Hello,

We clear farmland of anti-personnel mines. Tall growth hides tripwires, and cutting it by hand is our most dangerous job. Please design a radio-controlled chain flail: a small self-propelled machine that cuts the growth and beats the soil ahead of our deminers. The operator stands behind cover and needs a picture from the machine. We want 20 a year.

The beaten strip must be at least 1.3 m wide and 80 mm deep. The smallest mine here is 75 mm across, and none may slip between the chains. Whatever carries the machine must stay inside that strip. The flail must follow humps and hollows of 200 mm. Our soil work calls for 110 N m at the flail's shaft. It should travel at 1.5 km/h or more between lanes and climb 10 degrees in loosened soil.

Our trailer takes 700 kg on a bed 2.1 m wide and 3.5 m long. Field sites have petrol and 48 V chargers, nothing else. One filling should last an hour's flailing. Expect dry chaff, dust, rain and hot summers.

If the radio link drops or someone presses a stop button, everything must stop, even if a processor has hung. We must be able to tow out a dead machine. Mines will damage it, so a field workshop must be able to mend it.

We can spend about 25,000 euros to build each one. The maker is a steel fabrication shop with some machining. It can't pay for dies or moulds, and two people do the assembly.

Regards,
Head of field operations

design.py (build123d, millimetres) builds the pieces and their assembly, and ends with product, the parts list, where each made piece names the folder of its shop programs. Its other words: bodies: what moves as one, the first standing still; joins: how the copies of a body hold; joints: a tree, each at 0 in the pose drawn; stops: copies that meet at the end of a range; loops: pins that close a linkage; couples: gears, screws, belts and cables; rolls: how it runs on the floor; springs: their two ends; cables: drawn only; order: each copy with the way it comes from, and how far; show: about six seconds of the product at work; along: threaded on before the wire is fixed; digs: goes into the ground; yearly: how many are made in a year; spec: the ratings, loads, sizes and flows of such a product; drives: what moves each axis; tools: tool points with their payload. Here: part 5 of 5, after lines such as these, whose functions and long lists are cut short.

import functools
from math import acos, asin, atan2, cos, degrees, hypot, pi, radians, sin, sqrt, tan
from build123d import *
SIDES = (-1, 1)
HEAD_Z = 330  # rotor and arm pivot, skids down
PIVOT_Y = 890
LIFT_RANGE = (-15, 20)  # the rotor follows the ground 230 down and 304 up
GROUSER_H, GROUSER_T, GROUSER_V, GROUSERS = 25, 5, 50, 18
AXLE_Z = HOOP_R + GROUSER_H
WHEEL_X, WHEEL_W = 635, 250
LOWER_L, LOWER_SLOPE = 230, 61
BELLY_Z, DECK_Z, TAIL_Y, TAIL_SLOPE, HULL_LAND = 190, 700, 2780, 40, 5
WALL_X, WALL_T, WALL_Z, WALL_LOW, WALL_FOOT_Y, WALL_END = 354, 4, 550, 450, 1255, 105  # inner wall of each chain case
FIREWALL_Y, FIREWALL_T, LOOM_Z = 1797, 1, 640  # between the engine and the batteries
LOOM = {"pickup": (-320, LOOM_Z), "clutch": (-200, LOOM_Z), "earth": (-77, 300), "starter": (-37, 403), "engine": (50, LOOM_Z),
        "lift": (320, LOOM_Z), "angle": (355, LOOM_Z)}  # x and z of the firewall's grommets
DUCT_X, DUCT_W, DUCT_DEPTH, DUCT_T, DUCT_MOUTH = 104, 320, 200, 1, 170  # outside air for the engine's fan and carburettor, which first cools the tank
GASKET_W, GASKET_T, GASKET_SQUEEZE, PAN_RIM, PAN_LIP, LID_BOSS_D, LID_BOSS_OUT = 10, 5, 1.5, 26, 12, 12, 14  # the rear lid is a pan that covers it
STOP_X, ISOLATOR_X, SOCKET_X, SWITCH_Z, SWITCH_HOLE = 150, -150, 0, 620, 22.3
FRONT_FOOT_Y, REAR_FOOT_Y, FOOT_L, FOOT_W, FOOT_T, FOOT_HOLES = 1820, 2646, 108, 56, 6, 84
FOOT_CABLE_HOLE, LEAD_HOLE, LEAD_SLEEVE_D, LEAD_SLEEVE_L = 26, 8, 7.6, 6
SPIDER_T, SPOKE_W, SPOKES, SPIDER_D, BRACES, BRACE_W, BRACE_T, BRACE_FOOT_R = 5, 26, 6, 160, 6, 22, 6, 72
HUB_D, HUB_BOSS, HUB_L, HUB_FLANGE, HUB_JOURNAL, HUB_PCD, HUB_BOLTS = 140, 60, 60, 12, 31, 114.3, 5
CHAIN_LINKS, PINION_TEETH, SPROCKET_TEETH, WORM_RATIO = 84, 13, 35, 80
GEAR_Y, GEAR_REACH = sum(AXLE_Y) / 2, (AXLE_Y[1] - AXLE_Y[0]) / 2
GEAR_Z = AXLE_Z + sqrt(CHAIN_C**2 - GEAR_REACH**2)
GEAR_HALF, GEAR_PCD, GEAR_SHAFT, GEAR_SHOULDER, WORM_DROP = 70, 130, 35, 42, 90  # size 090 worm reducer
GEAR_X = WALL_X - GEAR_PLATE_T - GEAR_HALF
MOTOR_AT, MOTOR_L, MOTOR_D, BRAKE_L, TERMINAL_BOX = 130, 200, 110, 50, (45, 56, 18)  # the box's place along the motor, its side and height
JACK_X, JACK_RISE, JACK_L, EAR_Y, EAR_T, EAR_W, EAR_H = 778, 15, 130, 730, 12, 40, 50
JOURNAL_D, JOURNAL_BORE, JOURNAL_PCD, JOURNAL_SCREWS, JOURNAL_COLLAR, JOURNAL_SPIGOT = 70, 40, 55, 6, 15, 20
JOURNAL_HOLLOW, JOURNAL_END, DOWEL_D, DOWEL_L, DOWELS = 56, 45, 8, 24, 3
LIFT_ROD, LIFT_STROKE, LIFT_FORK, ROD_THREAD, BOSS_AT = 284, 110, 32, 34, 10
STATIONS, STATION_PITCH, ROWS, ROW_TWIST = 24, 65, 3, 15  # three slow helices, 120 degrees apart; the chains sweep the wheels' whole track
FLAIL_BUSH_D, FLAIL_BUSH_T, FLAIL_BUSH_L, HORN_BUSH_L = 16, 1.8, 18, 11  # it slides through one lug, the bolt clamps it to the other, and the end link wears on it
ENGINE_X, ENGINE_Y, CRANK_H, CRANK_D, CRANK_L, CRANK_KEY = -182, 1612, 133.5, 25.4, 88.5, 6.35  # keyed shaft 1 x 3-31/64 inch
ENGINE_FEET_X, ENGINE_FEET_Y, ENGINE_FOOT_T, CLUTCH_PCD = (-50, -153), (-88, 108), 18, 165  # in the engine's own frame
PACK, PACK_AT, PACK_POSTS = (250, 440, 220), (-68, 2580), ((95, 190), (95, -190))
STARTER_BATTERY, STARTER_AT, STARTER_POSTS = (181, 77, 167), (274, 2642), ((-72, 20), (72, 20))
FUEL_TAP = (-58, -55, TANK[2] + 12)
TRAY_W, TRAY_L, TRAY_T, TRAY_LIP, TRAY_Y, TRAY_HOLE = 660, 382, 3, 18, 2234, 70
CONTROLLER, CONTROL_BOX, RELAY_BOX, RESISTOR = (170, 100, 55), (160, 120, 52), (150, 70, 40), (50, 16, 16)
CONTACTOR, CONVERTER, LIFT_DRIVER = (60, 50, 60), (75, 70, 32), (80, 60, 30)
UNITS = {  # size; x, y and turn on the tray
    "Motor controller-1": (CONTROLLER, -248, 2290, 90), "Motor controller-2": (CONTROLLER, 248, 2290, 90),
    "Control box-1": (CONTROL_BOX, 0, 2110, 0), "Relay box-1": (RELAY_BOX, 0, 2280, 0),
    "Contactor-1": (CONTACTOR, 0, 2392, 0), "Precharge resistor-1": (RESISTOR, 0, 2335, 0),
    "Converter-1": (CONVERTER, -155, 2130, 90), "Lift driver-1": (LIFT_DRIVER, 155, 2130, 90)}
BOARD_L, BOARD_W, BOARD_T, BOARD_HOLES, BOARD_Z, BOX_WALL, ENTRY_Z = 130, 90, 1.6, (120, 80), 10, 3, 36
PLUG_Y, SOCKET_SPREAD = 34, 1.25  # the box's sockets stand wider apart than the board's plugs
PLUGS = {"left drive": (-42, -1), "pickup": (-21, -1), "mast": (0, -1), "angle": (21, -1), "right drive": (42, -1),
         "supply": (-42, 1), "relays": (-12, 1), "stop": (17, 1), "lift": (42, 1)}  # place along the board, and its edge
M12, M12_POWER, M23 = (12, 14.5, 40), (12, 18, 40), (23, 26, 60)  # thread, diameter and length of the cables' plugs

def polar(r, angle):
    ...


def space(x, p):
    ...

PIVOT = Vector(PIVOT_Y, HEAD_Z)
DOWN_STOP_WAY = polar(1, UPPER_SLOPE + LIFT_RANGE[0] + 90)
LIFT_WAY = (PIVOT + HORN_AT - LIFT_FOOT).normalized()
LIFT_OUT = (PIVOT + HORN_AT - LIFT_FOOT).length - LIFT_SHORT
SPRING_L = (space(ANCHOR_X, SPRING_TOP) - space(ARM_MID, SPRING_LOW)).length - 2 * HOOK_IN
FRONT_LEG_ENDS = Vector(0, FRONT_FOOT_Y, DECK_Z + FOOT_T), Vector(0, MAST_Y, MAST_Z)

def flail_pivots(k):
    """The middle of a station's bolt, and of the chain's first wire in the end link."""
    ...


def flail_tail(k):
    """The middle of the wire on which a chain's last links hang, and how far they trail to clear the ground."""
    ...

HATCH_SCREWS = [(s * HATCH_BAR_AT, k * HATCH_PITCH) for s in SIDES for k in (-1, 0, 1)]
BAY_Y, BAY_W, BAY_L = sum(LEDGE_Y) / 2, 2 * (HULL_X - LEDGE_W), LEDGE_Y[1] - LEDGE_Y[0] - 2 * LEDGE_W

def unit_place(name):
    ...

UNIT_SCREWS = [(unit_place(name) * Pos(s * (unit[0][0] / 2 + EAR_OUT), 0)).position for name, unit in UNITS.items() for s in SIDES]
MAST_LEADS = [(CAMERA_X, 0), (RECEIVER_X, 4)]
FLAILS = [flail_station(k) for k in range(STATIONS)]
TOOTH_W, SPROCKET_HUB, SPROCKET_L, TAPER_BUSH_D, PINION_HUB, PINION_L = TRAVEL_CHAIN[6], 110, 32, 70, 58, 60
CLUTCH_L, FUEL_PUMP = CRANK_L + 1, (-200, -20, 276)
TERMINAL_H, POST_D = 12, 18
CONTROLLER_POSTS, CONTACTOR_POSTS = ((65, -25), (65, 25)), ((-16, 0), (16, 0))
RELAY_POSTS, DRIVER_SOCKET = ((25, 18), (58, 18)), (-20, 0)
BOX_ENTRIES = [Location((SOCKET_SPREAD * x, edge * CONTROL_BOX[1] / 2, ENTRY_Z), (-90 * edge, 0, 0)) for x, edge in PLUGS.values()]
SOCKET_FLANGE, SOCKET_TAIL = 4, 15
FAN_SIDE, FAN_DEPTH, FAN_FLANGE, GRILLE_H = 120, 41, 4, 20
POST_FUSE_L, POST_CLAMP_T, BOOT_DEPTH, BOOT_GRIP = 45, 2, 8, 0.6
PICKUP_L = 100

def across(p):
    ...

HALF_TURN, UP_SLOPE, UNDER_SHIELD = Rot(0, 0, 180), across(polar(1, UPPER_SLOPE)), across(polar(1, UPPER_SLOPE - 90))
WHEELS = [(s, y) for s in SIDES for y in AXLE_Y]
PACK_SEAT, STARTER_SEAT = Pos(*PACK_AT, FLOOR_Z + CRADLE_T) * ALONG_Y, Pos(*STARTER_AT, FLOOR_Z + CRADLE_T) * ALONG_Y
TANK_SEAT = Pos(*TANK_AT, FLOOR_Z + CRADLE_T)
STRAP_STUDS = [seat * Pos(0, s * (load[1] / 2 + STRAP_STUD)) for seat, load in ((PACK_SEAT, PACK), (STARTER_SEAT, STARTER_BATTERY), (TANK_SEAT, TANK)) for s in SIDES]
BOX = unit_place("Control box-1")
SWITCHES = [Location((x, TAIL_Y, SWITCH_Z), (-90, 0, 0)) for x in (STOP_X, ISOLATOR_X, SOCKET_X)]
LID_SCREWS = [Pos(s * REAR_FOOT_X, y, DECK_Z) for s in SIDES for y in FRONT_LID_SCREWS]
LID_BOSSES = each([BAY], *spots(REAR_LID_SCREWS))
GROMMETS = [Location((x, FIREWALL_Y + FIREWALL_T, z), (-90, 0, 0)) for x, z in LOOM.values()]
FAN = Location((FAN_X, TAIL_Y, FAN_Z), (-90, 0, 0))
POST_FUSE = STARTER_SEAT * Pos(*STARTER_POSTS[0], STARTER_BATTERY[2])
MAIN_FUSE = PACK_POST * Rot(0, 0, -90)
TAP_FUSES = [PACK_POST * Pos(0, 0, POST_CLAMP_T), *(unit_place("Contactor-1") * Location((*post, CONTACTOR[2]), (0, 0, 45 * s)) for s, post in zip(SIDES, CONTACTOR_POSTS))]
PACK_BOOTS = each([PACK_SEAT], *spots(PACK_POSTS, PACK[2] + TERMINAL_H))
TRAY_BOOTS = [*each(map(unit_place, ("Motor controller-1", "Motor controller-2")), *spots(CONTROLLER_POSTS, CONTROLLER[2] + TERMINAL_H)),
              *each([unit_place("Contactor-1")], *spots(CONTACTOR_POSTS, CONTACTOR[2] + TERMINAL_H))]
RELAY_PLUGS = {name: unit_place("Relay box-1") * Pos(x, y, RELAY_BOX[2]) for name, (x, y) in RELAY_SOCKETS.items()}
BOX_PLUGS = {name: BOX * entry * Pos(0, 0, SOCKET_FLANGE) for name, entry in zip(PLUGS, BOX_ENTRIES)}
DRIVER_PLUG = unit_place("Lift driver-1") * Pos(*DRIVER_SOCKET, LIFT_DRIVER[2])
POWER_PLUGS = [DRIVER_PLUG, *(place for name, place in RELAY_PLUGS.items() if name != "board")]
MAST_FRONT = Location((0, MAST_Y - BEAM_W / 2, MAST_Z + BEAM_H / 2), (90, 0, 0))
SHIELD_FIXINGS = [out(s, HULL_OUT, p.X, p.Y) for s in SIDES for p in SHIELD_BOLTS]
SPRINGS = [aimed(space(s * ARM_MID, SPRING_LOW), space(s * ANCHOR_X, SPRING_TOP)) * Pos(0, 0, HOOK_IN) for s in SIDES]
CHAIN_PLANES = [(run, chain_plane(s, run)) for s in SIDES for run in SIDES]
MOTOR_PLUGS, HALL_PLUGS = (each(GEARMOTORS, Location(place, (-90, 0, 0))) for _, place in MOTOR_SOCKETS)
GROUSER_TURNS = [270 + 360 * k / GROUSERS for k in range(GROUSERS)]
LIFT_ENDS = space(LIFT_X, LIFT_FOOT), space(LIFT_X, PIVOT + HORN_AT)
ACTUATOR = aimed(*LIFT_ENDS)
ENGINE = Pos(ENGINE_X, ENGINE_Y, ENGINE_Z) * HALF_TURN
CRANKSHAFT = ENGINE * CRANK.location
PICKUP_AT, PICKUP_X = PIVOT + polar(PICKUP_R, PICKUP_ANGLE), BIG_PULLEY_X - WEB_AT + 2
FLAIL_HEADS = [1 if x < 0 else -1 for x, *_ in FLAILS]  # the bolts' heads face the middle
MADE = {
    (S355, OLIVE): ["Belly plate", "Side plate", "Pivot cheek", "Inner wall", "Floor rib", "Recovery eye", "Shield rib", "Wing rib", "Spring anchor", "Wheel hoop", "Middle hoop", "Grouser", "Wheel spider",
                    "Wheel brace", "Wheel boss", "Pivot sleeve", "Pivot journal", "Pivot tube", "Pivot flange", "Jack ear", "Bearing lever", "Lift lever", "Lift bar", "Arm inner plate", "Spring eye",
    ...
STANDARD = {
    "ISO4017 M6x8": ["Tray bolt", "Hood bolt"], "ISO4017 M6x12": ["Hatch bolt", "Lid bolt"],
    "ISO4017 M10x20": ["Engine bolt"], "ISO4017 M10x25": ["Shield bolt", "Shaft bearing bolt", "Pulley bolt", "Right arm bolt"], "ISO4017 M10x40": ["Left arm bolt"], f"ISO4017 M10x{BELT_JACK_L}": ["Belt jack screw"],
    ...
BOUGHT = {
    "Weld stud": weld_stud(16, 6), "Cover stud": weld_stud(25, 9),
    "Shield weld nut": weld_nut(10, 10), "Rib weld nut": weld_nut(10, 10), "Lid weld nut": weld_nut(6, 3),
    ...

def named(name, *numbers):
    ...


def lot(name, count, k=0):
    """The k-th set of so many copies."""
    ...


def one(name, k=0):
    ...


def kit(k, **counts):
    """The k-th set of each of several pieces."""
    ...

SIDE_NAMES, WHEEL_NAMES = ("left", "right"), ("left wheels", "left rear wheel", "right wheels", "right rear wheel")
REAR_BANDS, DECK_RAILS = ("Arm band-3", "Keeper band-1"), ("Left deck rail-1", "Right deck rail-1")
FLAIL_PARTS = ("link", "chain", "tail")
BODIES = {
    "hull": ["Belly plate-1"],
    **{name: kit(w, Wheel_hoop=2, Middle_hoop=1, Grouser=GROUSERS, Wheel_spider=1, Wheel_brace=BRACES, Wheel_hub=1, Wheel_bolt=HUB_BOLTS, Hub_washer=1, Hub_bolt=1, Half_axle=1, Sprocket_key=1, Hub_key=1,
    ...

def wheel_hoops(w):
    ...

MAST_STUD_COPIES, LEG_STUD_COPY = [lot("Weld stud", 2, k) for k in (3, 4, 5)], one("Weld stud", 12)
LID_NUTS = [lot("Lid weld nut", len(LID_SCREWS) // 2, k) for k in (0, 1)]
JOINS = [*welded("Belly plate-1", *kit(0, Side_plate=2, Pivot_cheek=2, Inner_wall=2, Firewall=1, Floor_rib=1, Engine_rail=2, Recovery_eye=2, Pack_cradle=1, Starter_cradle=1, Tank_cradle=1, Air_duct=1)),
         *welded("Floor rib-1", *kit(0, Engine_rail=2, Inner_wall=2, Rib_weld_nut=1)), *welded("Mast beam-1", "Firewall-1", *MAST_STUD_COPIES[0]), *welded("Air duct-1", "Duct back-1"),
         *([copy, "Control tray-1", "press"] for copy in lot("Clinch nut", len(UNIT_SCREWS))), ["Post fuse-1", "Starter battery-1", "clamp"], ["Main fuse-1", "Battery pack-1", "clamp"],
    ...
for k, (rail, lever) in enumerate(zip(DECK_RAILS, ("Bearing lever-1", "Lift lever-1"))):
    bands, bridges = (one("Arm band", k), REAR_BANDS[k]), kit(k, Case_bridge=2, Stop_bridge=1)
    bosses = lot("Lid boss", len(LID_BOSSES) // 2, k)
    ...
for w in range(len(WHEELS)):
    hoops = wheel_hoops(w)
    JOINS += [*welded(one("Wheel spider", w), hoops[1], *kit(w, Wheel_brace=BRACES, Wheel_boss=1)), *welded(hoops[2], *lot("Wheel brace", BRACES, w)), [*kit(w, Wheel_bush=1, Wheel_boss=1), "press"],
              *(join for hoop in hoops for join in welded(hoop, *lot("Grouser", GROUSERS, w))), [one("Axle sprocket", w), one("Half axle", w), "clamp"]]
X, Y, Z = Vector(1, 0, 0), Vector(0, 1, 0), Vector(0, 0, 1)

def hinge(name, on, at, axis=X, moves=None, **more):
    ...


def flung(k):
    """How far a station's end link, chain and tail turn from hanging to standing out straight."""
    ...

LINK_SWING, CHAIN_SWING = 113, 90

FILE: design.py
JOINTS = [*(hinge(name, "hull", (s * WHEEL_X, y, AXLE_Z)) for name, (s, y) in zip(WHEEL_NAMES, WHEELS)),
          *(hinge(f"{side} pinion", "hull", (s * GEAR_X, GEAR_Y, GEAR_Z)) for s, side in zip(SIDES, SIDE_NAMES)),
          *(hinge(f"{side} worm", "hull", (s * GEAR_X, GEAR_Y, GEAR_Z - WORM_DROP), Y) for s, side in zip(SIDES, SIDE_NAMES)),
          hinge("lift", "hull", space(0, PIVOT), -X, "arms", range=list(LIFT_RANGE), holds_by=["Lift actuator-1", "Lift rod-1"]),
          hinge("actuator", "hull", LIFT_ENDS[0], range=[-4, 4]),
          {"name": "stroke", "type": "slide", "on": "actuator", "moves": "actuator rod", "at": list(LIFT_ENDS[1]), "axis": list(across(LIFT_WAY)), "range": [-LIFT_OUT, LIFT_STROKE - LIFT_OUT]},
          hinge("rotor", "arms", (0, 0, HEAD_Z), -X), hinge("cross shaft", "arms", (-JACK_X, PIVOT_Y, HEAD_Z), -X), hinge("crank", "hull", CRANKSHAFT.position, -X),
          *(hinge(f"link {k + 1}", "rotor", flail_pivots(k)[0], range=[flung(k)[0] + s * LINK_SWING for s in SIDES], limp=True, slack=True) for k in range(STATIONS)),
          *(hinge(f"chain {k + 1}", f"link {k + 1}", flail_pivots(k)[1], range=[flung(k)[1] + s * CHAIN_SWING for s in SIDES], limp=True) for k in range(STATIONS)),
          *(hinge(f"tail {k + 1}", f"chain {k + 1}", flail_tail(k)[0], range=[flung(k)[2] + s * CHAIN_SWING for s in SIDES], limp=True) for k in range(STATIONS))]
COUPLES = [{"follows": "cross shaft", "drive": "rotor", "between": ["Shaft sprocket-1", "Rotor sprocket-1"], "belt": "Arm chain-1"},
           {"follows": "crank", "drive": "cross shaft", "between": ["Clutch pulley-1", "Cross shaft pulley-1"], "belt": "Engine belt-1"}]
for k, side in enumerate(SIDE_NAMES):
    pinion = one("Double pinion", k)
    COUPLES += [{"follows": f"{side} pinion", "drive": f"{side} wheels", "between": [pinion, one("Axle sprocket", 2 * k)], "belt": one("Roller chain", 2 * k)},
                {"follows": f"{side} rear wheel", "drive": f"{side} pinion", "between": [one("Axle sprocket", 2 * k + 1), pinion], "belt": one("Roller chain", 2 * k + 1)},
                {"follows": f"{side} worm", "drive": f"{side} pinion", "ratio": WORM_RATIO, "between": kit(k, Worm_shaft=1, Worm_wheel=1), "unit": True}]


# ---------------------------------------------------------------- order of assembly
def put(copies, way, travel):
    return {"put": [copies] if isinstance(copies, str) else copies, "from": list(way), "travel": travel}


def led_in(copies, *moves):
    return {"put": [copies] if isinstance(copies, str) else copies, "path": [list(move) for move in moves]}


def laid_on(copies):
    return {"put": [copies] if isinstance(copies, str) else copies, "in_place": "threaded"}


def built(name, first, *steps, way, travel):
    """A group that is built aside, and the step that brings it in."""
    return [{"group": name, "steps": [{"put": [first] if isinstance(first, str) else first}, *steps]}, put(f"@{name}", way, travel)]


def hull_steps():
    steps = [{"put": ["Belly plate-1"]}]
    for k, (s, side) in enumerate(zip(SIDES, SIDE_NAMES)):
        steps += built(f"{side} chain case", one("Inner wall", k), put([*lot("Case bridge", 2, k), *["Actuator lug-1"] * k], s * X, 30),
                       put(kit(k, Tray_bracket=1, Reducer_plate=1), -s * X, 30), put(one("Stop bridge", k), Z, 30), way=Z, travel=100)
    steps += [put(kit(0, Pack_cradle=1, Starter_cradle=1, Tank_cradle=1, Firewall=1), Z, 520), put(lot("Engine rail", 2), Z, 520), *built("rib", "Floor rib-1", put("Rib weld nut-1", Y, 20), way=Z, travel=520),
              put([*lot("Weld stud", len(STRAP_STUDS)), "Tray bearer-1"], Z, 520), *built("duct", "Air duct-1", put("Duct back-1", X, 30), way=Z, travel=520)]
    for k, (s, side, rail) in enumerate(zip(SIDES, SIDE_NAMES, DECK_RAILS)):
        steps += built(f"{side} side", one("Side plate", k), put(kit(k, Pivot_cheek=1, Lid_ledge=1, Shield_weld_nut=1, Hatch_bar=2), -s * X, 30),
                       put(rail, s * X, 50), put(LID_NUTS[k], -Z, 30), put(MAST_STUD_COPIES[k + 1], Z, 30), way=s * X, travel=80)
    return steps + [put("Mast beam-1", Z, 200), put([*MAST_STUD_COPIES[0], *lot("Cross ledge", 2)], Z, 30), put(["Coaming-1", *lot("Lid boss", len(LID_BOSSES))], Z, 30), put(lot("Recovery eye", 2), Y, 100),
                    put("Beam grommet-1", Z, 20), led_in("Beam grommet-2", Z * -15, Y * 100, Z * 150), led_in(lot("Firewall grommet", len(GROMMETS)), Y * 110, Z * 450), led_in("Duct grommet-1", X * -20, Z * 250)]


def axle_steps(w):
    s, (run, x) = WHEELS[w][0], CHAIN_PLANES[w]
    past_ledge = s * (WALL_X + WALL_T + BAY_W / 2) / 2 - x - run * (SPROCKET_L - TOOTH_W) / 2
    steps = [led_in(one("Nut plate", 2 * w), X * -s * 55, Z * 460), put(one("Nut plate", 2 * w + 1), Z, 460),
             led_in(one("Axle sprocket", w), *([Z * 190, X * past_ledge, Z * 290] if run > 0 else [Z * 460])),
             *built(f"axle {w + 1}", one("Half axle", w), put(one("Sprocket key", w), Z, 30), way=s * X, travel=400)]
    for b, moves in ((2 * w, [X * s * 250]), (2 * w + 1, [X * -s * 56, Z * 420])):
        steps += [led_in(kit(b, Axle_bearing=1, Axle_bearing_ring=1), *moves), led_in(lot("Axle bearing bolt", 4, b), *moves), put(one("Ring grub screw", b), -Z, 20)]
    return steps + [put(one("Hub key", w), Z, 30), put(one("Wheel hub", w), s * X, 80)]

def gearmotor_steps(k):
    s = SIDES[k]
    return [led_in(kit(k, Worm_reducer=1, Worm_wheel=1, Worm_shaft=1, Travel_motor=1, Motor_brake=1), X * -s * 125, Y * 70, Z * 360),
            put(lot("Reducer washer", 4, k), s * X, 110), put(lot("Reducer bolt", 4, k), s * X, 130), put(one("Pinion key", k), Z, 30), put(one("Double pinion", k), s * X, 100),
            put(one("Pulley washer", 4 + k), s * X, 30), put(one("Pulley bolt", 4 + k), s * X, 50), laid_on(lot("Roller chain", 2, k)),
            put(one("Hatch cover", k), s * X, 40), put(lot("Hatch bolt", len(HATCH_SCREWS), k), s * X, 40), put(kit(k, Motor_plug=1) + [one("Cable plug", len(PLUGS) + 1 + k)], Z, 240)]


def pivot_steps():
    steps = [put(lot("Rubber buffer", 2), Z, 340),
             *built("yoke", "Lift bar-1", put("Bearing lever-1", -X, 30), put("Lift lever-1", X, 30), put(lot("Buffer pad", 2), across(DOWN_STOP_WAY), 60), put(lot("Rubber buffer", 2, 1), across(DOWN_STOP_WAY), 60),
                    put("Speed pickup-1", X, 120), put("Pickup nut-1", -X, 30), put("Pickup nut-2", X, 90), way=Z, travel=460)]
    for k, (s, side, screw) in enumerate(zip(SIDES, SIDE_NAMES, ("Bearing lever screw", "Lift lever screw"))):
        steps += [*built(f"{side} sleeve", one("Pivot sleeve", k), put(one("Pivot bush", k), s * X, 90), put(one("Grease nipple", k), Z, 20), way=s * X, travel=100),
                  put(lot("Sleeve screw", 4, k), s * X, 80),
                  *built(f"{side} pivot", one("Pivot tube", k), put(one("Pivot journal", k), -s * X, 40), put(one("Pivot flange", k), s * X, 30), put(one("Jack ear", k), -s * X, 30),
                         put(one("Jack screw", k), -Y, 40), put(one("Jack nut", k), Y, 30), put(kit(k, Dowel=DOWELS), -s * X, 30), put(one("Pivot shim", k), -s * X, 180), way=s * X, travel=200),
                  put(lot(screw, JOURNAL_SCREWS), -s * X, 40)]
    rod = across(LIFT_WAY)
    return steps + [*built("lift", ["Lift actuator-1", "Lift rod-1"], put("Link nut-1", rod, 50), *built("link", "Link boss-1", put("Float link-1", rod, 40), way=rod, travel=50), way=Z, travel=300),
                    *(led_in(copy, X * x, Z * 300) for copy, x in (("Actuator bolt-1", 56), ("Actuator nut-1", -25), ("Horn bush-1", 15), ("Horn washer-1", 10), ("Horn bolt-1", 45), ("Actuator nut-2", -20)))]


def arm_steps(k):
    s = SIDES[k]
    keeper = [put("Staple-3", Z, 30), laid_on("Keeper chain-1")] if s > 0 else []
    return built(f"{SIDE_NAMES[k]} arm", one("Arm inner plate", k), put([one("Arm band", k), REAR_BANDS[k]], s * X, 100), put(kit(k, Arm_front_plate=1, Arm_rear_plate=1), s * X, 20),
                 put(lot("Cover stud", 4, k), s * X, 30), put(one("Skid pad", k), -Y, 60), put(one("Skid", k), -Y, 500), put(one("Skid stay", k), Y, 400),
                 put(one("Spring eye", k), Z, 30), put(one("Jack bracket", k), -s * X, 30),
                 put(one("Jack gusset", k), -s * X, 60), *keeper, put(kit(k, Rotor_bearing=1, Rotor_bearing_ring=1), -s * X, 60), put(lot("Rotor bearing bolt", 4, k), -s * X, 60),
                 put(lot("Rotor bearing nut", 4, k), s * X, 110), way=s * X, travel=150)


def arm_bolt_steps(name, way):
    return [led_in(named(name, *pair), way * 50, Z * s * 250) for s, pair in zip(SIDES, ((1, 3), (2, 4)))]


def head_steps():
    lugs = [put(kit(k, Chain_lug=1, Bush_lug=1), across(polar(1, FLAILS[k][1])), 50) for k in range(STATIONS)]
    return [*arm_steps(0), put(kit(0, Shaft_bearing=1, Shaft_bearing_ring=1), -X, 120), put("Arm clamp-1", -X, 120), *arm_bolt_steps("Left arm bolt", X),
            put(kit(1, Shaft_bearing=1, Shaft_bearing_ring=1), X, 60), put(lot("Shaft bearing bolt", 4), X, 60), put("Cross shaft-1", -X, 700), put(lot("Shaft grub screw", 2), -Z, 20),
            *built("rotor", "Rotor tube-1", put("Rotor stub-1", -X, 70), put("Rotor stub-2", X, 70), *lugs, way=X, travel=150),
            *arm_steps(1), put("Arm clamp-2", X, 110), *arm_bolt_steps("Right arm bolt", -X), put(lot("Ring grub screw", 2, 4), -Z, 60),
            led_in(["Rotor key-1", "Shaft key-1"], Z * 10, X * -80), put(["Rotor sprocket-1", "Shaft sprocket-1"], -X, 80), *(put(named(name, 1, 2), -X, 60) for name in ("Pulley washer", "Pulley bolt")),
            put("Cross shaft key-1", Z, 20), *(led_in(copy, X * 80, Z * 500) for copy in ("Cross shaft pulley-1", "Pulley washer-3", "Pulley bolt-3")), laid_on("Arm chain-1"),
            *(put(lot(name, count, k), s * X, 30) for k, s in enumerate(SIDES) for name, count in (("Arm cover", 2), ("Cover nut", 4)))]


def power_steps():
    return [{"group": "belt jack", "steps": [{"put": ["Belt jack screw-1"]}, put("Belt jack nut-1", Y, 70)]}, led_in("@belt jack", Y * -60, Z * 520),
            *built("engine", kit(0, Engine=1, Engine_cowl=1, Crankshaft=1), put("Clutch key-1", Z, 20), put(["Clutch field-1", "Clutch pulley-1"], -X, 100),
                   put(lot("Clutch screw", 4), -X, 90), put("Pulley washer-4", -X, 20), put("Pulley bolt-4", -X, 40), way=Z, travel=500),
            laid_on("Engine belt-1"), put(lot("Engine washer", 4), -Z, 40), put(lot("Engine bolt", 4), -Z, 60), put(lot("Belly plug", 4), -Z, 20),
            put(["Battery pack-1", "Starter battery-1", "Fuel tank-1"], Z, 540), put(["Pack strap-1", "Starter strap-1", "Tank strap-1", "Post fuse-1", "Main fuse-1"], Z, 540),
            put([*lot("Strap nut", len(STRAP_STUDS)), "Tap fuse-1"], Z, 540), put(lot("Terminal boot", len(PACK_BOOTS)), Z, 320)]


def control_steps():
    edges = [[k for k, (_, edge) in enumerate(PLUGS.values()) if edge == s] for s in SIDES]
    plugs = [step for s, row in zip(SIDES, edges) for step in (put([one("Panel socket", k) for k in row], s * Y, 20), led_in([one("Cable plug", k) for k in row], Y * s * 12, Z * 90))]
    return [put(lot("Rubber mount", 4), Z, 180), led_in(lot("Mount nut", 2), Z * -12, Y * 22, Z * 200), led_in(lot("Mount nut", 2, 1), Z * -12, Y * 24, Z * 200),
            *built("controls", "Control tray-1", put(lot("Clinch nut", len(UNIT_SCREWS)), -Z, 20), put(list(UNITS), Z, 90), put(lot("Unit screw", len(UNIT_SCREWS)), Z, 90),
                   put("Control board-1", Z, 60), put(lot("Board screw", 4), Z, 60), *plugs, put("Control box lid-1", Z, 30), put(lot("Box lid screw", 4), Z, 30),
                   put([*named("Tap fuse", 2, 3), one("Cable plug", len(PLUGS)), *lot("Power plug", len(POWER_PLUGS))], Z, 60),
                   put([one("Terminal boot", len(PACK_BOOTS) + k) for k in range(len(TRAY_BOOTS))], Z, 30), way=Z, travel=180),
            put(lot("Tray bolt", 4), Z, 160), put(["Stop button-1", "Isolator-1", "Charging socket-1", "Filter fan-1"], Y, 70), put(lot("Switch nut", 3), -Y, 60),
            put(lot("Fan screw", 4), Y, 30), put(lot("Fan nut", 4), -Y, 60),
            *built("mast", "Mast head-1", put(kit(0, Front_mast_leg=1, Rear_mast_leg=2), -Z, 30), put(lot("Mast foot", 3), -Z, 30), put(LEG_STUD_COPY, -X, 20), put("Mast nut-7", -X, 20),
                   put(["Camera-1", "Receiver-1"], -Y, 30), put(lot("Mast head screw", 4), -Y, 50), put("Camera hood-1", Z, 20), put(lot("Hood bolt", 2), Z, 20),
                   led_in("Head grommet-1", Z * 12, X * 90), *(put(one("Tube plug", k), s * X, 20) for k, s in enumerate(SIDES)), way=Z, travel=60),
            put(lot("Mast nut", 6), Z, 20),
            *built("front lid", "Front lid-1", put(kit(0, Hood_back=2, Vent_screen=2), Z, 20), put(lot("Vent hood", 2), Z, 140), put("Filler grommet-1", Z, 20), way=Z, travel=80), put("Spark arrester-1", Z, 40),
            {"group": "rear lid", "steps": [{"put": ["Rear lid-1"]}, put("Lid gasket-1", -Z, 20)]}, led_in("@rear lid", Z * (PAN_LIP + 1), Y * 1000),
            put(lot("Lid bolt", len(LID_SCREWS) + len(LID_BOSSES)), Z, 30)]


def shield_steps():
    steps = built("shield", "Shield-1", put(lot("Shield rib", 2), UNDER_SHIELD, 60), put("Shield apron-1", across(polar(1, LOWER_SLOPE + 90)), 30), put(lot("Wing rib", 2), UNDER_SHIELD, 60),
                  put(kit(0, Long_strip=4, Short_strip=2, Staple=2), -UNDER_SHIELD, 40), *(put(one("Spring anchor", k), s * X, 30) for k, s in enumerate(SIDES)),
                  laid_on(lot("Shield chain", 2)), way=-UNDER_SHIELD, travel=400)
    return steps + [put(lot("Shield shim", len(SHIELD_FIXINGS)), -Z, 80), *(put(lot(name, 3, k), s * X, 40) for k, s in enumerate(SIDES) for name in ("Shield washer", "Shield bolt")),
                    put(named("Eye bolt nut", 1, 3), -UP_SLOPE, 20), put(lot("Eye bolt", 2), -UP_SLOPE, 60),
                    put(named("Eye bolt nut", 2, 4), UP_SLOPE, 40), *(put(one("Head spring", k), s * X, 100) for k, s in enumerate(SIDES))]


def wheel_steps(w):
    s, hoops = WHEELS[w][0], wheel_hoops(w)
    grousers = [put(copy, across(polar(1, turn)), 40) for copy, turn in zip(lot("Grouser", GROUSERS, w), GROUSER_TURNS)]
    return [*built(f"wheel {w + 1}", one("Wheel spider", w), put(hoops[1], s * X, 50), put(lot("Wheel brace", BRACES, w), s * X, 50), put(hoops[2], s * X, 50), *grousers, put(hoops[0], -s * X, 50),
                   put(one("Wheel boss", w), s * X, 50), put(one("Wheel bush", w), s * X, 50), way=s * X, travel=200),
            put(lot("Wheel bolt", HUB_BOLTS, w), s * X, 150), put(one("Hub washer", w), s * X, 20), put(one("Hub bolt", w), s * X, 40)]


def flail_steps(k):
    away, head = across(polar(150, FLAILS[k][1])), X * FLAIL_HEADS[k]
    return [laid_on(kit(k, End_link=1, Flail_chain=1, Chain_tail=1)), led_in(one("Flail bush", k), head * (FLAIL_BUSH_L + 2), away), led_in(one("Flail nut", k), head * -5, away), led_in(one("Flail bolt", k), head * 42, away)]


ORDER = [*hull_steps(), *(step for w in range(4) for step in axle_steps(w)), *gearmotor_steps(0), *gearmotor_steps(1), *pivot_steps(), *head_steps(), *power_steps(), *control_steps(),
         *shield_steps(), *(step for w in range(4) for step in wheel_steps(w)), *(step for k in sorted(range(STATIONS), key=lambda k: -abs(FLAILS[k][0])) for step in flail_steps(k))]


# ---------------------------------------------------------------- harness
RED, BLACK, GREY = "red rubber", "black rubber", "grey plastic"
CABLE_BEND = 3.5  # diameters


def routed(d, finish, *corners, ends_on="hull"):
    """A cable in straight runs between rounded corners; its last run may lie on a moving body."""
    points = [Vector(p) for p in corners]
    ways = [(b - a).normalized() for a, b in zip(points, points[1:])]
    through = [(points[0], ways[0])]
    for p, a, b in zip(points[1:], ways, ways[1:]):
        back = CABLE_BEND * d * tan(radians(a.get_angle(b)) / 2)
        through += [(p - a * back, a), (p + b * back, b)]
    through.append((points[-1], ways[-1]))
    bodies = ["hull"] * (len(through) - 3) + [ends_on] * 3
    return {"d": d, "finish": finish, "through": [[body, list(p), list(way)] for body, (p, way) in zip(bodies, through)]}


def posts(place, size, points):
    return [(place * Pos(x, y, size[2] + TERMINAL_H / 2)).position for x, y in points]


def out_of(plug, run=20, size=M12):
    """The end of a plug, and a point so far beyond it."""
    return [(plug * Pos(0, 0, size[2] + z)).position for z in (0, run)]


def through(name, behind, before):
    """Forward through one of the firewall's grommets."""
    return [Vector(LOOM[name][0], y, LOOM[name][1]) for y in (FIREWALL_Y + behind, FIREWALL_Y - before)]


def on_unit(name, x, y, z):
    """A point on a unit of the tray, in halves of its length and width and in its height."""
    size = UNITS[name][0]
    return (unit_place(name) * Pos(x * size[0] / 2, y * size[1] / 2, z * size[2])).position


def at(p, x=None, y=None, z=None):
    return Vector(p.X if x is None else x, p.Y if y is None else y, p.Z if z is None else z)


PACK_MINUS, (START_PLUS, START_MINUS) = posts(PACK_SEAT, PACK, PACK_POSTS)[1], posts(STARTER_SEAT, STARTER_BATTERY, STARTER_POSTS)
(LEFT_PLUS, LEFT_MINUS), (RIGHT_PLUS, RIGHT_MINUS) = (posts(unit_place(name), CONTROLLER, CONTROLLER_POSTS) for name in lot("Motor controller", 2))
LINE_IN, LINE_OUT = posts(unit_place("Contactor-1"), CONTACTOR, CONTACTOR_POSTS)
RELAY_PLUS, RELAY_MINUS = posts(unit_place("Relay box-1"), RELAY_BOX, RELAY_POSTS)
FUSED_PLUS, PACK_PLUS, CHARGE_TAP, CONVERTER_TAP, DRIVER_TAP = ((place * Pos(0, 5 - POST_FUSE_L, 16)).position for place in (POST_FUSE, MAIN_FUSE, *TAP_FUSES))
ISOLATOR_IN, ISOLATOR_OUT = ((SWITCHES[1] * Pos(s * 10.5, 0, -35)).position for s in SIDES)
SOCKET_ENDS, STOP_END = [(SWITCHES[2] * Pos(s * 5, 0, -47)).position for s in SIDES], (SWITCHES[0] * Pos(0, 0, -47)).position
PICKUP_END, FAN_END = space(-PICKUP_X - PICKUP_L, PICKUP_AT), (FAN * Pos(50, -50, -FAN_DEPTH)).position
CONVERTER_PLUS, CONVERTER_MINUS, CONVERTER_OUT = (on_unit("Converter-1", *p) for p in ((1, -0.5, 0.7), (1, 0.5, 0.7), (0.5, -1, 0.7)))
DRIVER_PLUS, DRIVER_MINUS, DRIVER_IN = (on_unit("Lift driver-1", *p) for p in ((1, 0.5, 0.7), (1, -0.5, 0.7), (0.5, 1, 0.7)))
STARTER, BLOCK, COWL, COIL, PUMP = ((ENGINE * Pos(p)).position for p in ((-145, -136, 185), (-105, -70, 82), (-230, -112, CRANK_H), (2, -CLUTCH_PCD / 2 - 10, CRANK_H), Vector(FUEL_PUMP) - (22, 0, 14)))
RECEIVER_END, CAMERA_END = ((MAST_FRONT * Pos(*p, -LEAD_SLEEVE_L)).position for p in MAST_LEADS[::-1])
LIFT_MOTOR, LIFT_SENSOR = ([(ACTUATOR * Pos(x, y, z)).position for z in (-50, 36)] for x, y in ((0, 60), (15, 45)))
TAP = (TANK_SEAT * Pos(FUEL_TAP)).position
BOX_LEADS, RELAY_LEADS = {name: out_of(plug, 18) for name, plug in BOX_PLUGS.items()}, {name: out_of(plug, 25) for name, plug in RELAY_PLUGS.items()}
OVER_Z, DROP_X, HOSE_X = DECK_Z - 18, TRAY_W / 2 + 12, DUCT_X - 28
CABLES = [
    routed(9, RED, PACK_PLUS, PACK_PLUS + Z * 70, at(ISOLATOR_IN, x=ISOLATOR_X - 65), ISOLATOR_IN),
    routed(9, RED, ISOLATOR_OUT, ISOLATOR_OUT + X * 45, LINE_IN + (-15, 70, 22), LINE_IN),
    routed(8, RED, LINE_OUT, at(LINE_OUT, x=RIGHT_PLUS.X), RIGHT_PLUS),
    routed(8, RED, LINE_OUT, LINE_OUT + Y * 60, at(LINE_OUT, x=LEFT_PLUS.X) + Y * 60, LEFT_PLUS),
    routed(9, BLACK, PACK_MINUS, at(PACK_MINUS, z=RIGHT_MINUS.Z + 32), RIGHT_MINUS + (0, 60, 32), RIGHT_MINUS),
    routed(8, BLACK, RIGHT_MINUS, RIGHT_MINUS + (-60, -30, 28), LEFT_MINUS + (60, -30, 28), LEFT_MINUS),
    routed(5, RED, SOCKET_ENDS[0], SOCKET_ENDS[0] - Y * 45, CHARGE_TAP + Z * 60, CHARGE_TAP),
    routed(5, BLACK, SOCKET_ENDS[1], SOCKET_ENDS[1] - Y * 45, PACK_MINUS + (-50, 0, 20), PACK_MINUS),
    *(routed(4, RED, tap + (s * 10, 0, -7), at(tap, x=end.X) - Z * 7, end + Y * 40, end) for s, tap, end in zip(SIDES, (CONVERTER_TAP, DRIVER_TAP), (CONVERTER_PLUS, DRIVER_PLUS))),
    *(routed(4, BLACK, post, post - Y * 70, at(post, x=end.X) - Y * 100, end + Y * 30, end) for post, end in ((LEFT_MINUS, CONVERTER_MINUS), (RIGHT_MINUS, DRIVER_MINUS))),
    *(routed(3, RED, end, at(tap, z=end.Z), tap - Z * 16) for s, tap in zip(SIDES, (CONVERTER_TAP, DRIVER_TAP)) for end in [on_unit("Precharge resistor-1", s, 0, 0.75)]),
    routed(6, BLACK, *out_of(DRIVER_PLUG, 28), *through("lift", 200, 50), *LIFT_MOTOR, ends_on="actuator"),
    routed(4, GREY, BOX_LEADS["angle"][0], BOX_LEADS["angle"][1] - Y * 30, *through("angle", 90, 50), *LIFT_SENSOR, ends_on="actuator"),
    routed(8, RED, START_PLUS, START_PLUS + (-15, -60, 35), (205, 2430, STARTER.Z), through("starter", 500, 0)[0], STARTER),
    routed(8, BLACK, START_MINUS, START_MINUS - X * 60, (195, 2430, BLOCK.Z), through("earth", 500, 0)[0], BLOCK),
    routed(5, RED, FUSED_PLUS, at(FUSED_PLUS, z=OVER_Z), at(RELAY_PLUS, z=OVER_Z) + Y * 70, at(RELAY_PLUS, z=OVER_Z), RELAY_PLUS),
    routed(5, BLACK, START_MINUS, START_MINUS + Z * 60, at(START_MINUS, z=OVER_Z) - X * 40, at(RELAY_MINUS, z=OVER_Z) + Y * 50, at(RELAY_MINUS, z=OVER_Z), RELAY_MINUS),
    *(routed(d, BLACK, *RELAY_LEADS[name], at(RELAY_LEADS[name][1], x=LOOM[name][0], y=GEAR_Y), *through(name, 60, 28), at(end, y=FIREWALL_Y - 28), end) for d, name, end in ((6, "engine", COWL), (5, "clutch", COIL))),
    routed(4, BLACK, *RELAY_LEADS["fan"], RELAY_LEADS["fan"][1] + Y * 200, FAN_END - Y * 50, FAN_END),
    routed(4, BLACK, on_unit("Relay box-1", 0, 1, 0.6), at(on_unit("Relay box-1", 0, 1, 0.6), y=on_unit("Contactor-1", 0, -1, 0).Y)),
    routed(4, GREY, *BOX_LEADS["relays"], at(BOX_LEADS["relays"][1], z=RELAY_LEADS["board"][1].Z), *RELAY_LEADS["board"][::-1]),
    *(routed(4, GREY, *BOX_LEADS[name], at(BOX_LEADS[name][1], x=end.X - s * 20), end - X * s * 20, end) for s, name, end in ((-1, "supply", CONVERTER_OUT), (1, "lift", DRIVER_IN))),
    routed(4, GREY, *BOX_LEADS["stop"], at(BOX_LEADS["stop"][1], x=STOP_X - 35) + Z * 40, STOP_END + (-35, -45, 0), STOP_END - Y * 20, STOP_END),
    routed(4, GREY, BOX_LEADS["pickup"][0], at(BOX_LEADS["pickup"][0], y=FIREWALL_Y + 110), *through("pickup", 110, 500), PICKUP_END + (-40, 250, 170), PICKUP_END + (-40, 190, -20),
           PICKUP_END - X * 40, PICKUP_END, ends_on="arms"),
    routed(4, GREY, BOX_LEADS["mast"][0], at(BOX_LEADS["mast"][0], y=FRONT_FOOT_Y), FRONT_LEG_ENDS[0] + Z * 22, FRONT_LEG_ENDS[1] + (0, 11, 13), RECEIVER_END + (1.5, 39, 0), RECEIVER_END + X * 1.5),
    routed(3, GREY, RECEIVER_END - X * 2, RECEIVER_END + (-2, 20, 0), CAMERA_END + Y * 20, CAMERA_END),
    *(routed(3, GREY, *((BOX * Pos(x, edge * PLUG_Y, z)).position for z in (BOARD_Z + BOARD_T, ENTRY_Z)), (BOX * entry * Pos(0, 0, -SOCKET_TAIL)).position) for (x, edge), entry in zip(PLUGS.values(), BOX_ENTRIES)),
    routed(10, BLACK, TAP, at(TAP, x=HOSE_X), at(PUMP, x=HOSE_X), PUMP)]  # the fuel hose leaves above the fuel, so a leak can't drain the tank
for s, side, controller, motor_plug, hall_plug in zip(SIDES, SIDE_NAMES, lot("Motor controller", 2), MOTOR_PLUGS, HALL_PLUGS):
    signal, board, relay = on_unit(controller, -1, s * 0.76, ENTRY_Z / CONTROLLER[2]), BOX_LEADS[f"{side} drive"], RELAY_LEADS[f"{side} brake"]
    brake = Vector(s * GEAR_X, GEAR_Y + MOTOR_AT + MOTOR_L + BRAKE_L, GEAR_Z - WORM_DROP + 18)
    CABLES += [*(routed(d, finish, *lead, at(lead[1], y=signal.Y) - X * s * 15) for d, finish, lead in ((12, BLACK, out_of(motor_plug, 50, M23)), (5, GREY, out_of(hall_plug, 60)))),
               routed(5, BLACK, *relay, at(relay[1], x=s * DROP_X, y=brake.Y + 45), at(brake, x=s * DROP_X) + Y * 45, brake + Y * 45, brake),
               routed(4, GREY, *board, at(board[1], x=signal.X), signal)]

FLUNG = {f"{part} {k + 1}": turn for k in range(STATIONS) for part, turn in zip(FLAIL_PARTS, flung(k))}
product = {
    "name": "Remote-controlled chain flail for mined ground",
    "yearly": 20,
    "pieces": {**{name: {"folder": name.lower().replace(" ", "_"), "material": material, "finish": finish} for (material, finish), names in MADE.items() for name in names},
               **{name: {"bought": size} for size, names in STANDARD.items() for name in names}, **BOUGHT},
    "bodies": BODIES,
    "joins": JOINS,
    "joints": JOINTS,
    "stops": [{"joint": "lift", "at": LIFT_RANGE[1], "between": ["Lift bar-1", "Rubber buffer-2"]}, {"joint": "lift", "at": LIFT_RANGE[0], "between": ["Rubber buffer-4", "Shield-1"]}],
    "loops": [{"between": ["actuator rod", "arms"], "at": list(LIFT_ENDS[1]), "axis": list(X)}],
    "couples": COUPLES,
    "rolls": {"along": list(-Y), "wheels": [[name, *lot("Grouser", GROUSERS, w)] for w, name in enumerate(WHEEL_NAMES)]},
    "springs": [{"copy": one("Head spring", k), "from": ["arms", list(place.position)], "to": ["hull", list((place * Pos(0, 0, SPRING_L)).position)]} for k, place in enumerate(SPRINGS)],
    "digs": [copy for name in ("Flail chain", "Chain tail") for copy in lot(name, STATIONS)],
    # Lift: 6 kN on the yoke's horn, whose arm is 112 at least. Rotor: 29 N m x 4.29 through a belt and a chain, less 5 %; the belt slips at a shock.
    # Wheels: 4.8 N m x 80 at 59 % is 225 N m, the reducer's rating; x 35 / 13 at 97 % it climbs 15 degrees in loose soil. The controllers' current limit sets the peak.
    "drives": [*({"joint": f"{side} wheels", "by": kit(k, Travel_motor=1, Worm_shaft=1), "rated": 585, "peak": 820, "speed": 83, "brake": True} for k, side in enumerate(SIDE_NAMES)),
               {"joint": "lift", "by": ["Lift actuator-1", "Lift rod-1"], "rated": 670, "peak": 670, "speed": 4, "brake": True},
               {"joint": "rotor", "by": ["Engine-1", "Crankshaft-1"], "rated": 118, "peak": 118, "speed": 5040, "brake": True, "with": "lift"}],
    "tools": [{"on": "Rotor tube-1", "at": [0, 0, HEAD_Z], "payload_kg": 0}],  # it carries nothing but its own flail
    # 48 V: pack, 125 A fuse on its post, isolator and contactor on 25 mm2; 16 mm2 to each motor controller (50 A peak). Its minus touches neither the hull nor the board's ground:
    # optocouplers carry every signal to and from the controllers, the lift driver and the throttle servo.
    # Every thin lead starts at a 15 A fuse on its post: to the charging socket (on the pack, so it charges with the isolator open), the converter and the lift driver (6 A).
    # Precharge: 100 ohm across the contactor fill the controllers' capacitors; the board closes the contactor 3 s after the isolator at the earliest.
    # 12 V, 5 A: the converter, fed ahead of the contactor; it supplies the control board, and through it the receiver, camera and pickup.
    # 12 V, 100 A cranking: the starter battery, on 16 mm2 to the starter, and through a 30 A fuse on its post on 4 mm2 to the relay box (15 A).
    # The leads are tied to the hull's walls and bearers, and lie slack toward the actuator, the yoke and the reducers; the ties are left out
    # Each lead that leaves the tray has a ring terminal or a keyed plug at that end, and its plug passes the grommets.
    # A lead in the wrong socket of the control box either doesn't fit or meets only empty pins. Five pins: pickup on 1, 3 and 4, supply on 2 and 5. Eight: either drive on 1 to 5, angle on 6 to 8.
    # Twelve: relays on 1 to 9. Seventeen: stop on 1 to 4, lift on 5 to 8, mast on 9 to 13. On the board each pin-out has a plug of its own width.
    # Travel motors: three 6 mm2 phases and a Hall lead from their controllers, which take speed and direction from the board's "drive" plugs.
    # Lift actuator: its motor on a 16 A power plug of the lift driver, which hangs on the "lift" plug; its potentiometer on a lead of its own to the "angle" plug.
    # Relay box: the contactor's coil; on 16 A power plugs both brakes (2 A each), the clutch (5 A), the fan (0.6 A, with the contactor), and the engine's ignition, starter solenoid and throttle servo.
    # Stops: two channels, past the processor, each through one of the receiver's stop relays and one contact of the tail's button; one feeds all relay coils, the other is their return.
    # Either drops the contactor and the clutch, stops the engine and sets the brakes, and a short between them blows the board's fuse. The processor senses all four contacts, and starts nothing
    # until it has seen each of them open. A watchdog resets a processor that hangs, which stops the machine too.
    "cables": CABLES,
    "order": ORDER,
    "show": [{"move": {"lift": 16, **FLUNG}, "seconds": 1.2}, {"move": {"lift": 0.5, "rotor": 540}, "seconds": 1.2},
             {"move": {"rotor": 2160, "roll": 1200}, "seconds": 2.6, "steady": True}, {"move": {"lift": 14, "rotor": 2520}, "seconds": 1}],
    "spec": {"grams": 530000, "volts": 48,
             "work": [{"drive": "stroke", "by": "motor", "out": "lift", "travel": LIFT_RANGE[1] - LIFT_RANGE[0], "rated": 6000}],
             "loads": [{"joint": "left wheels", "newton_metres": 820}, {"joint": "rotor", "newton_metres": 118}]}}
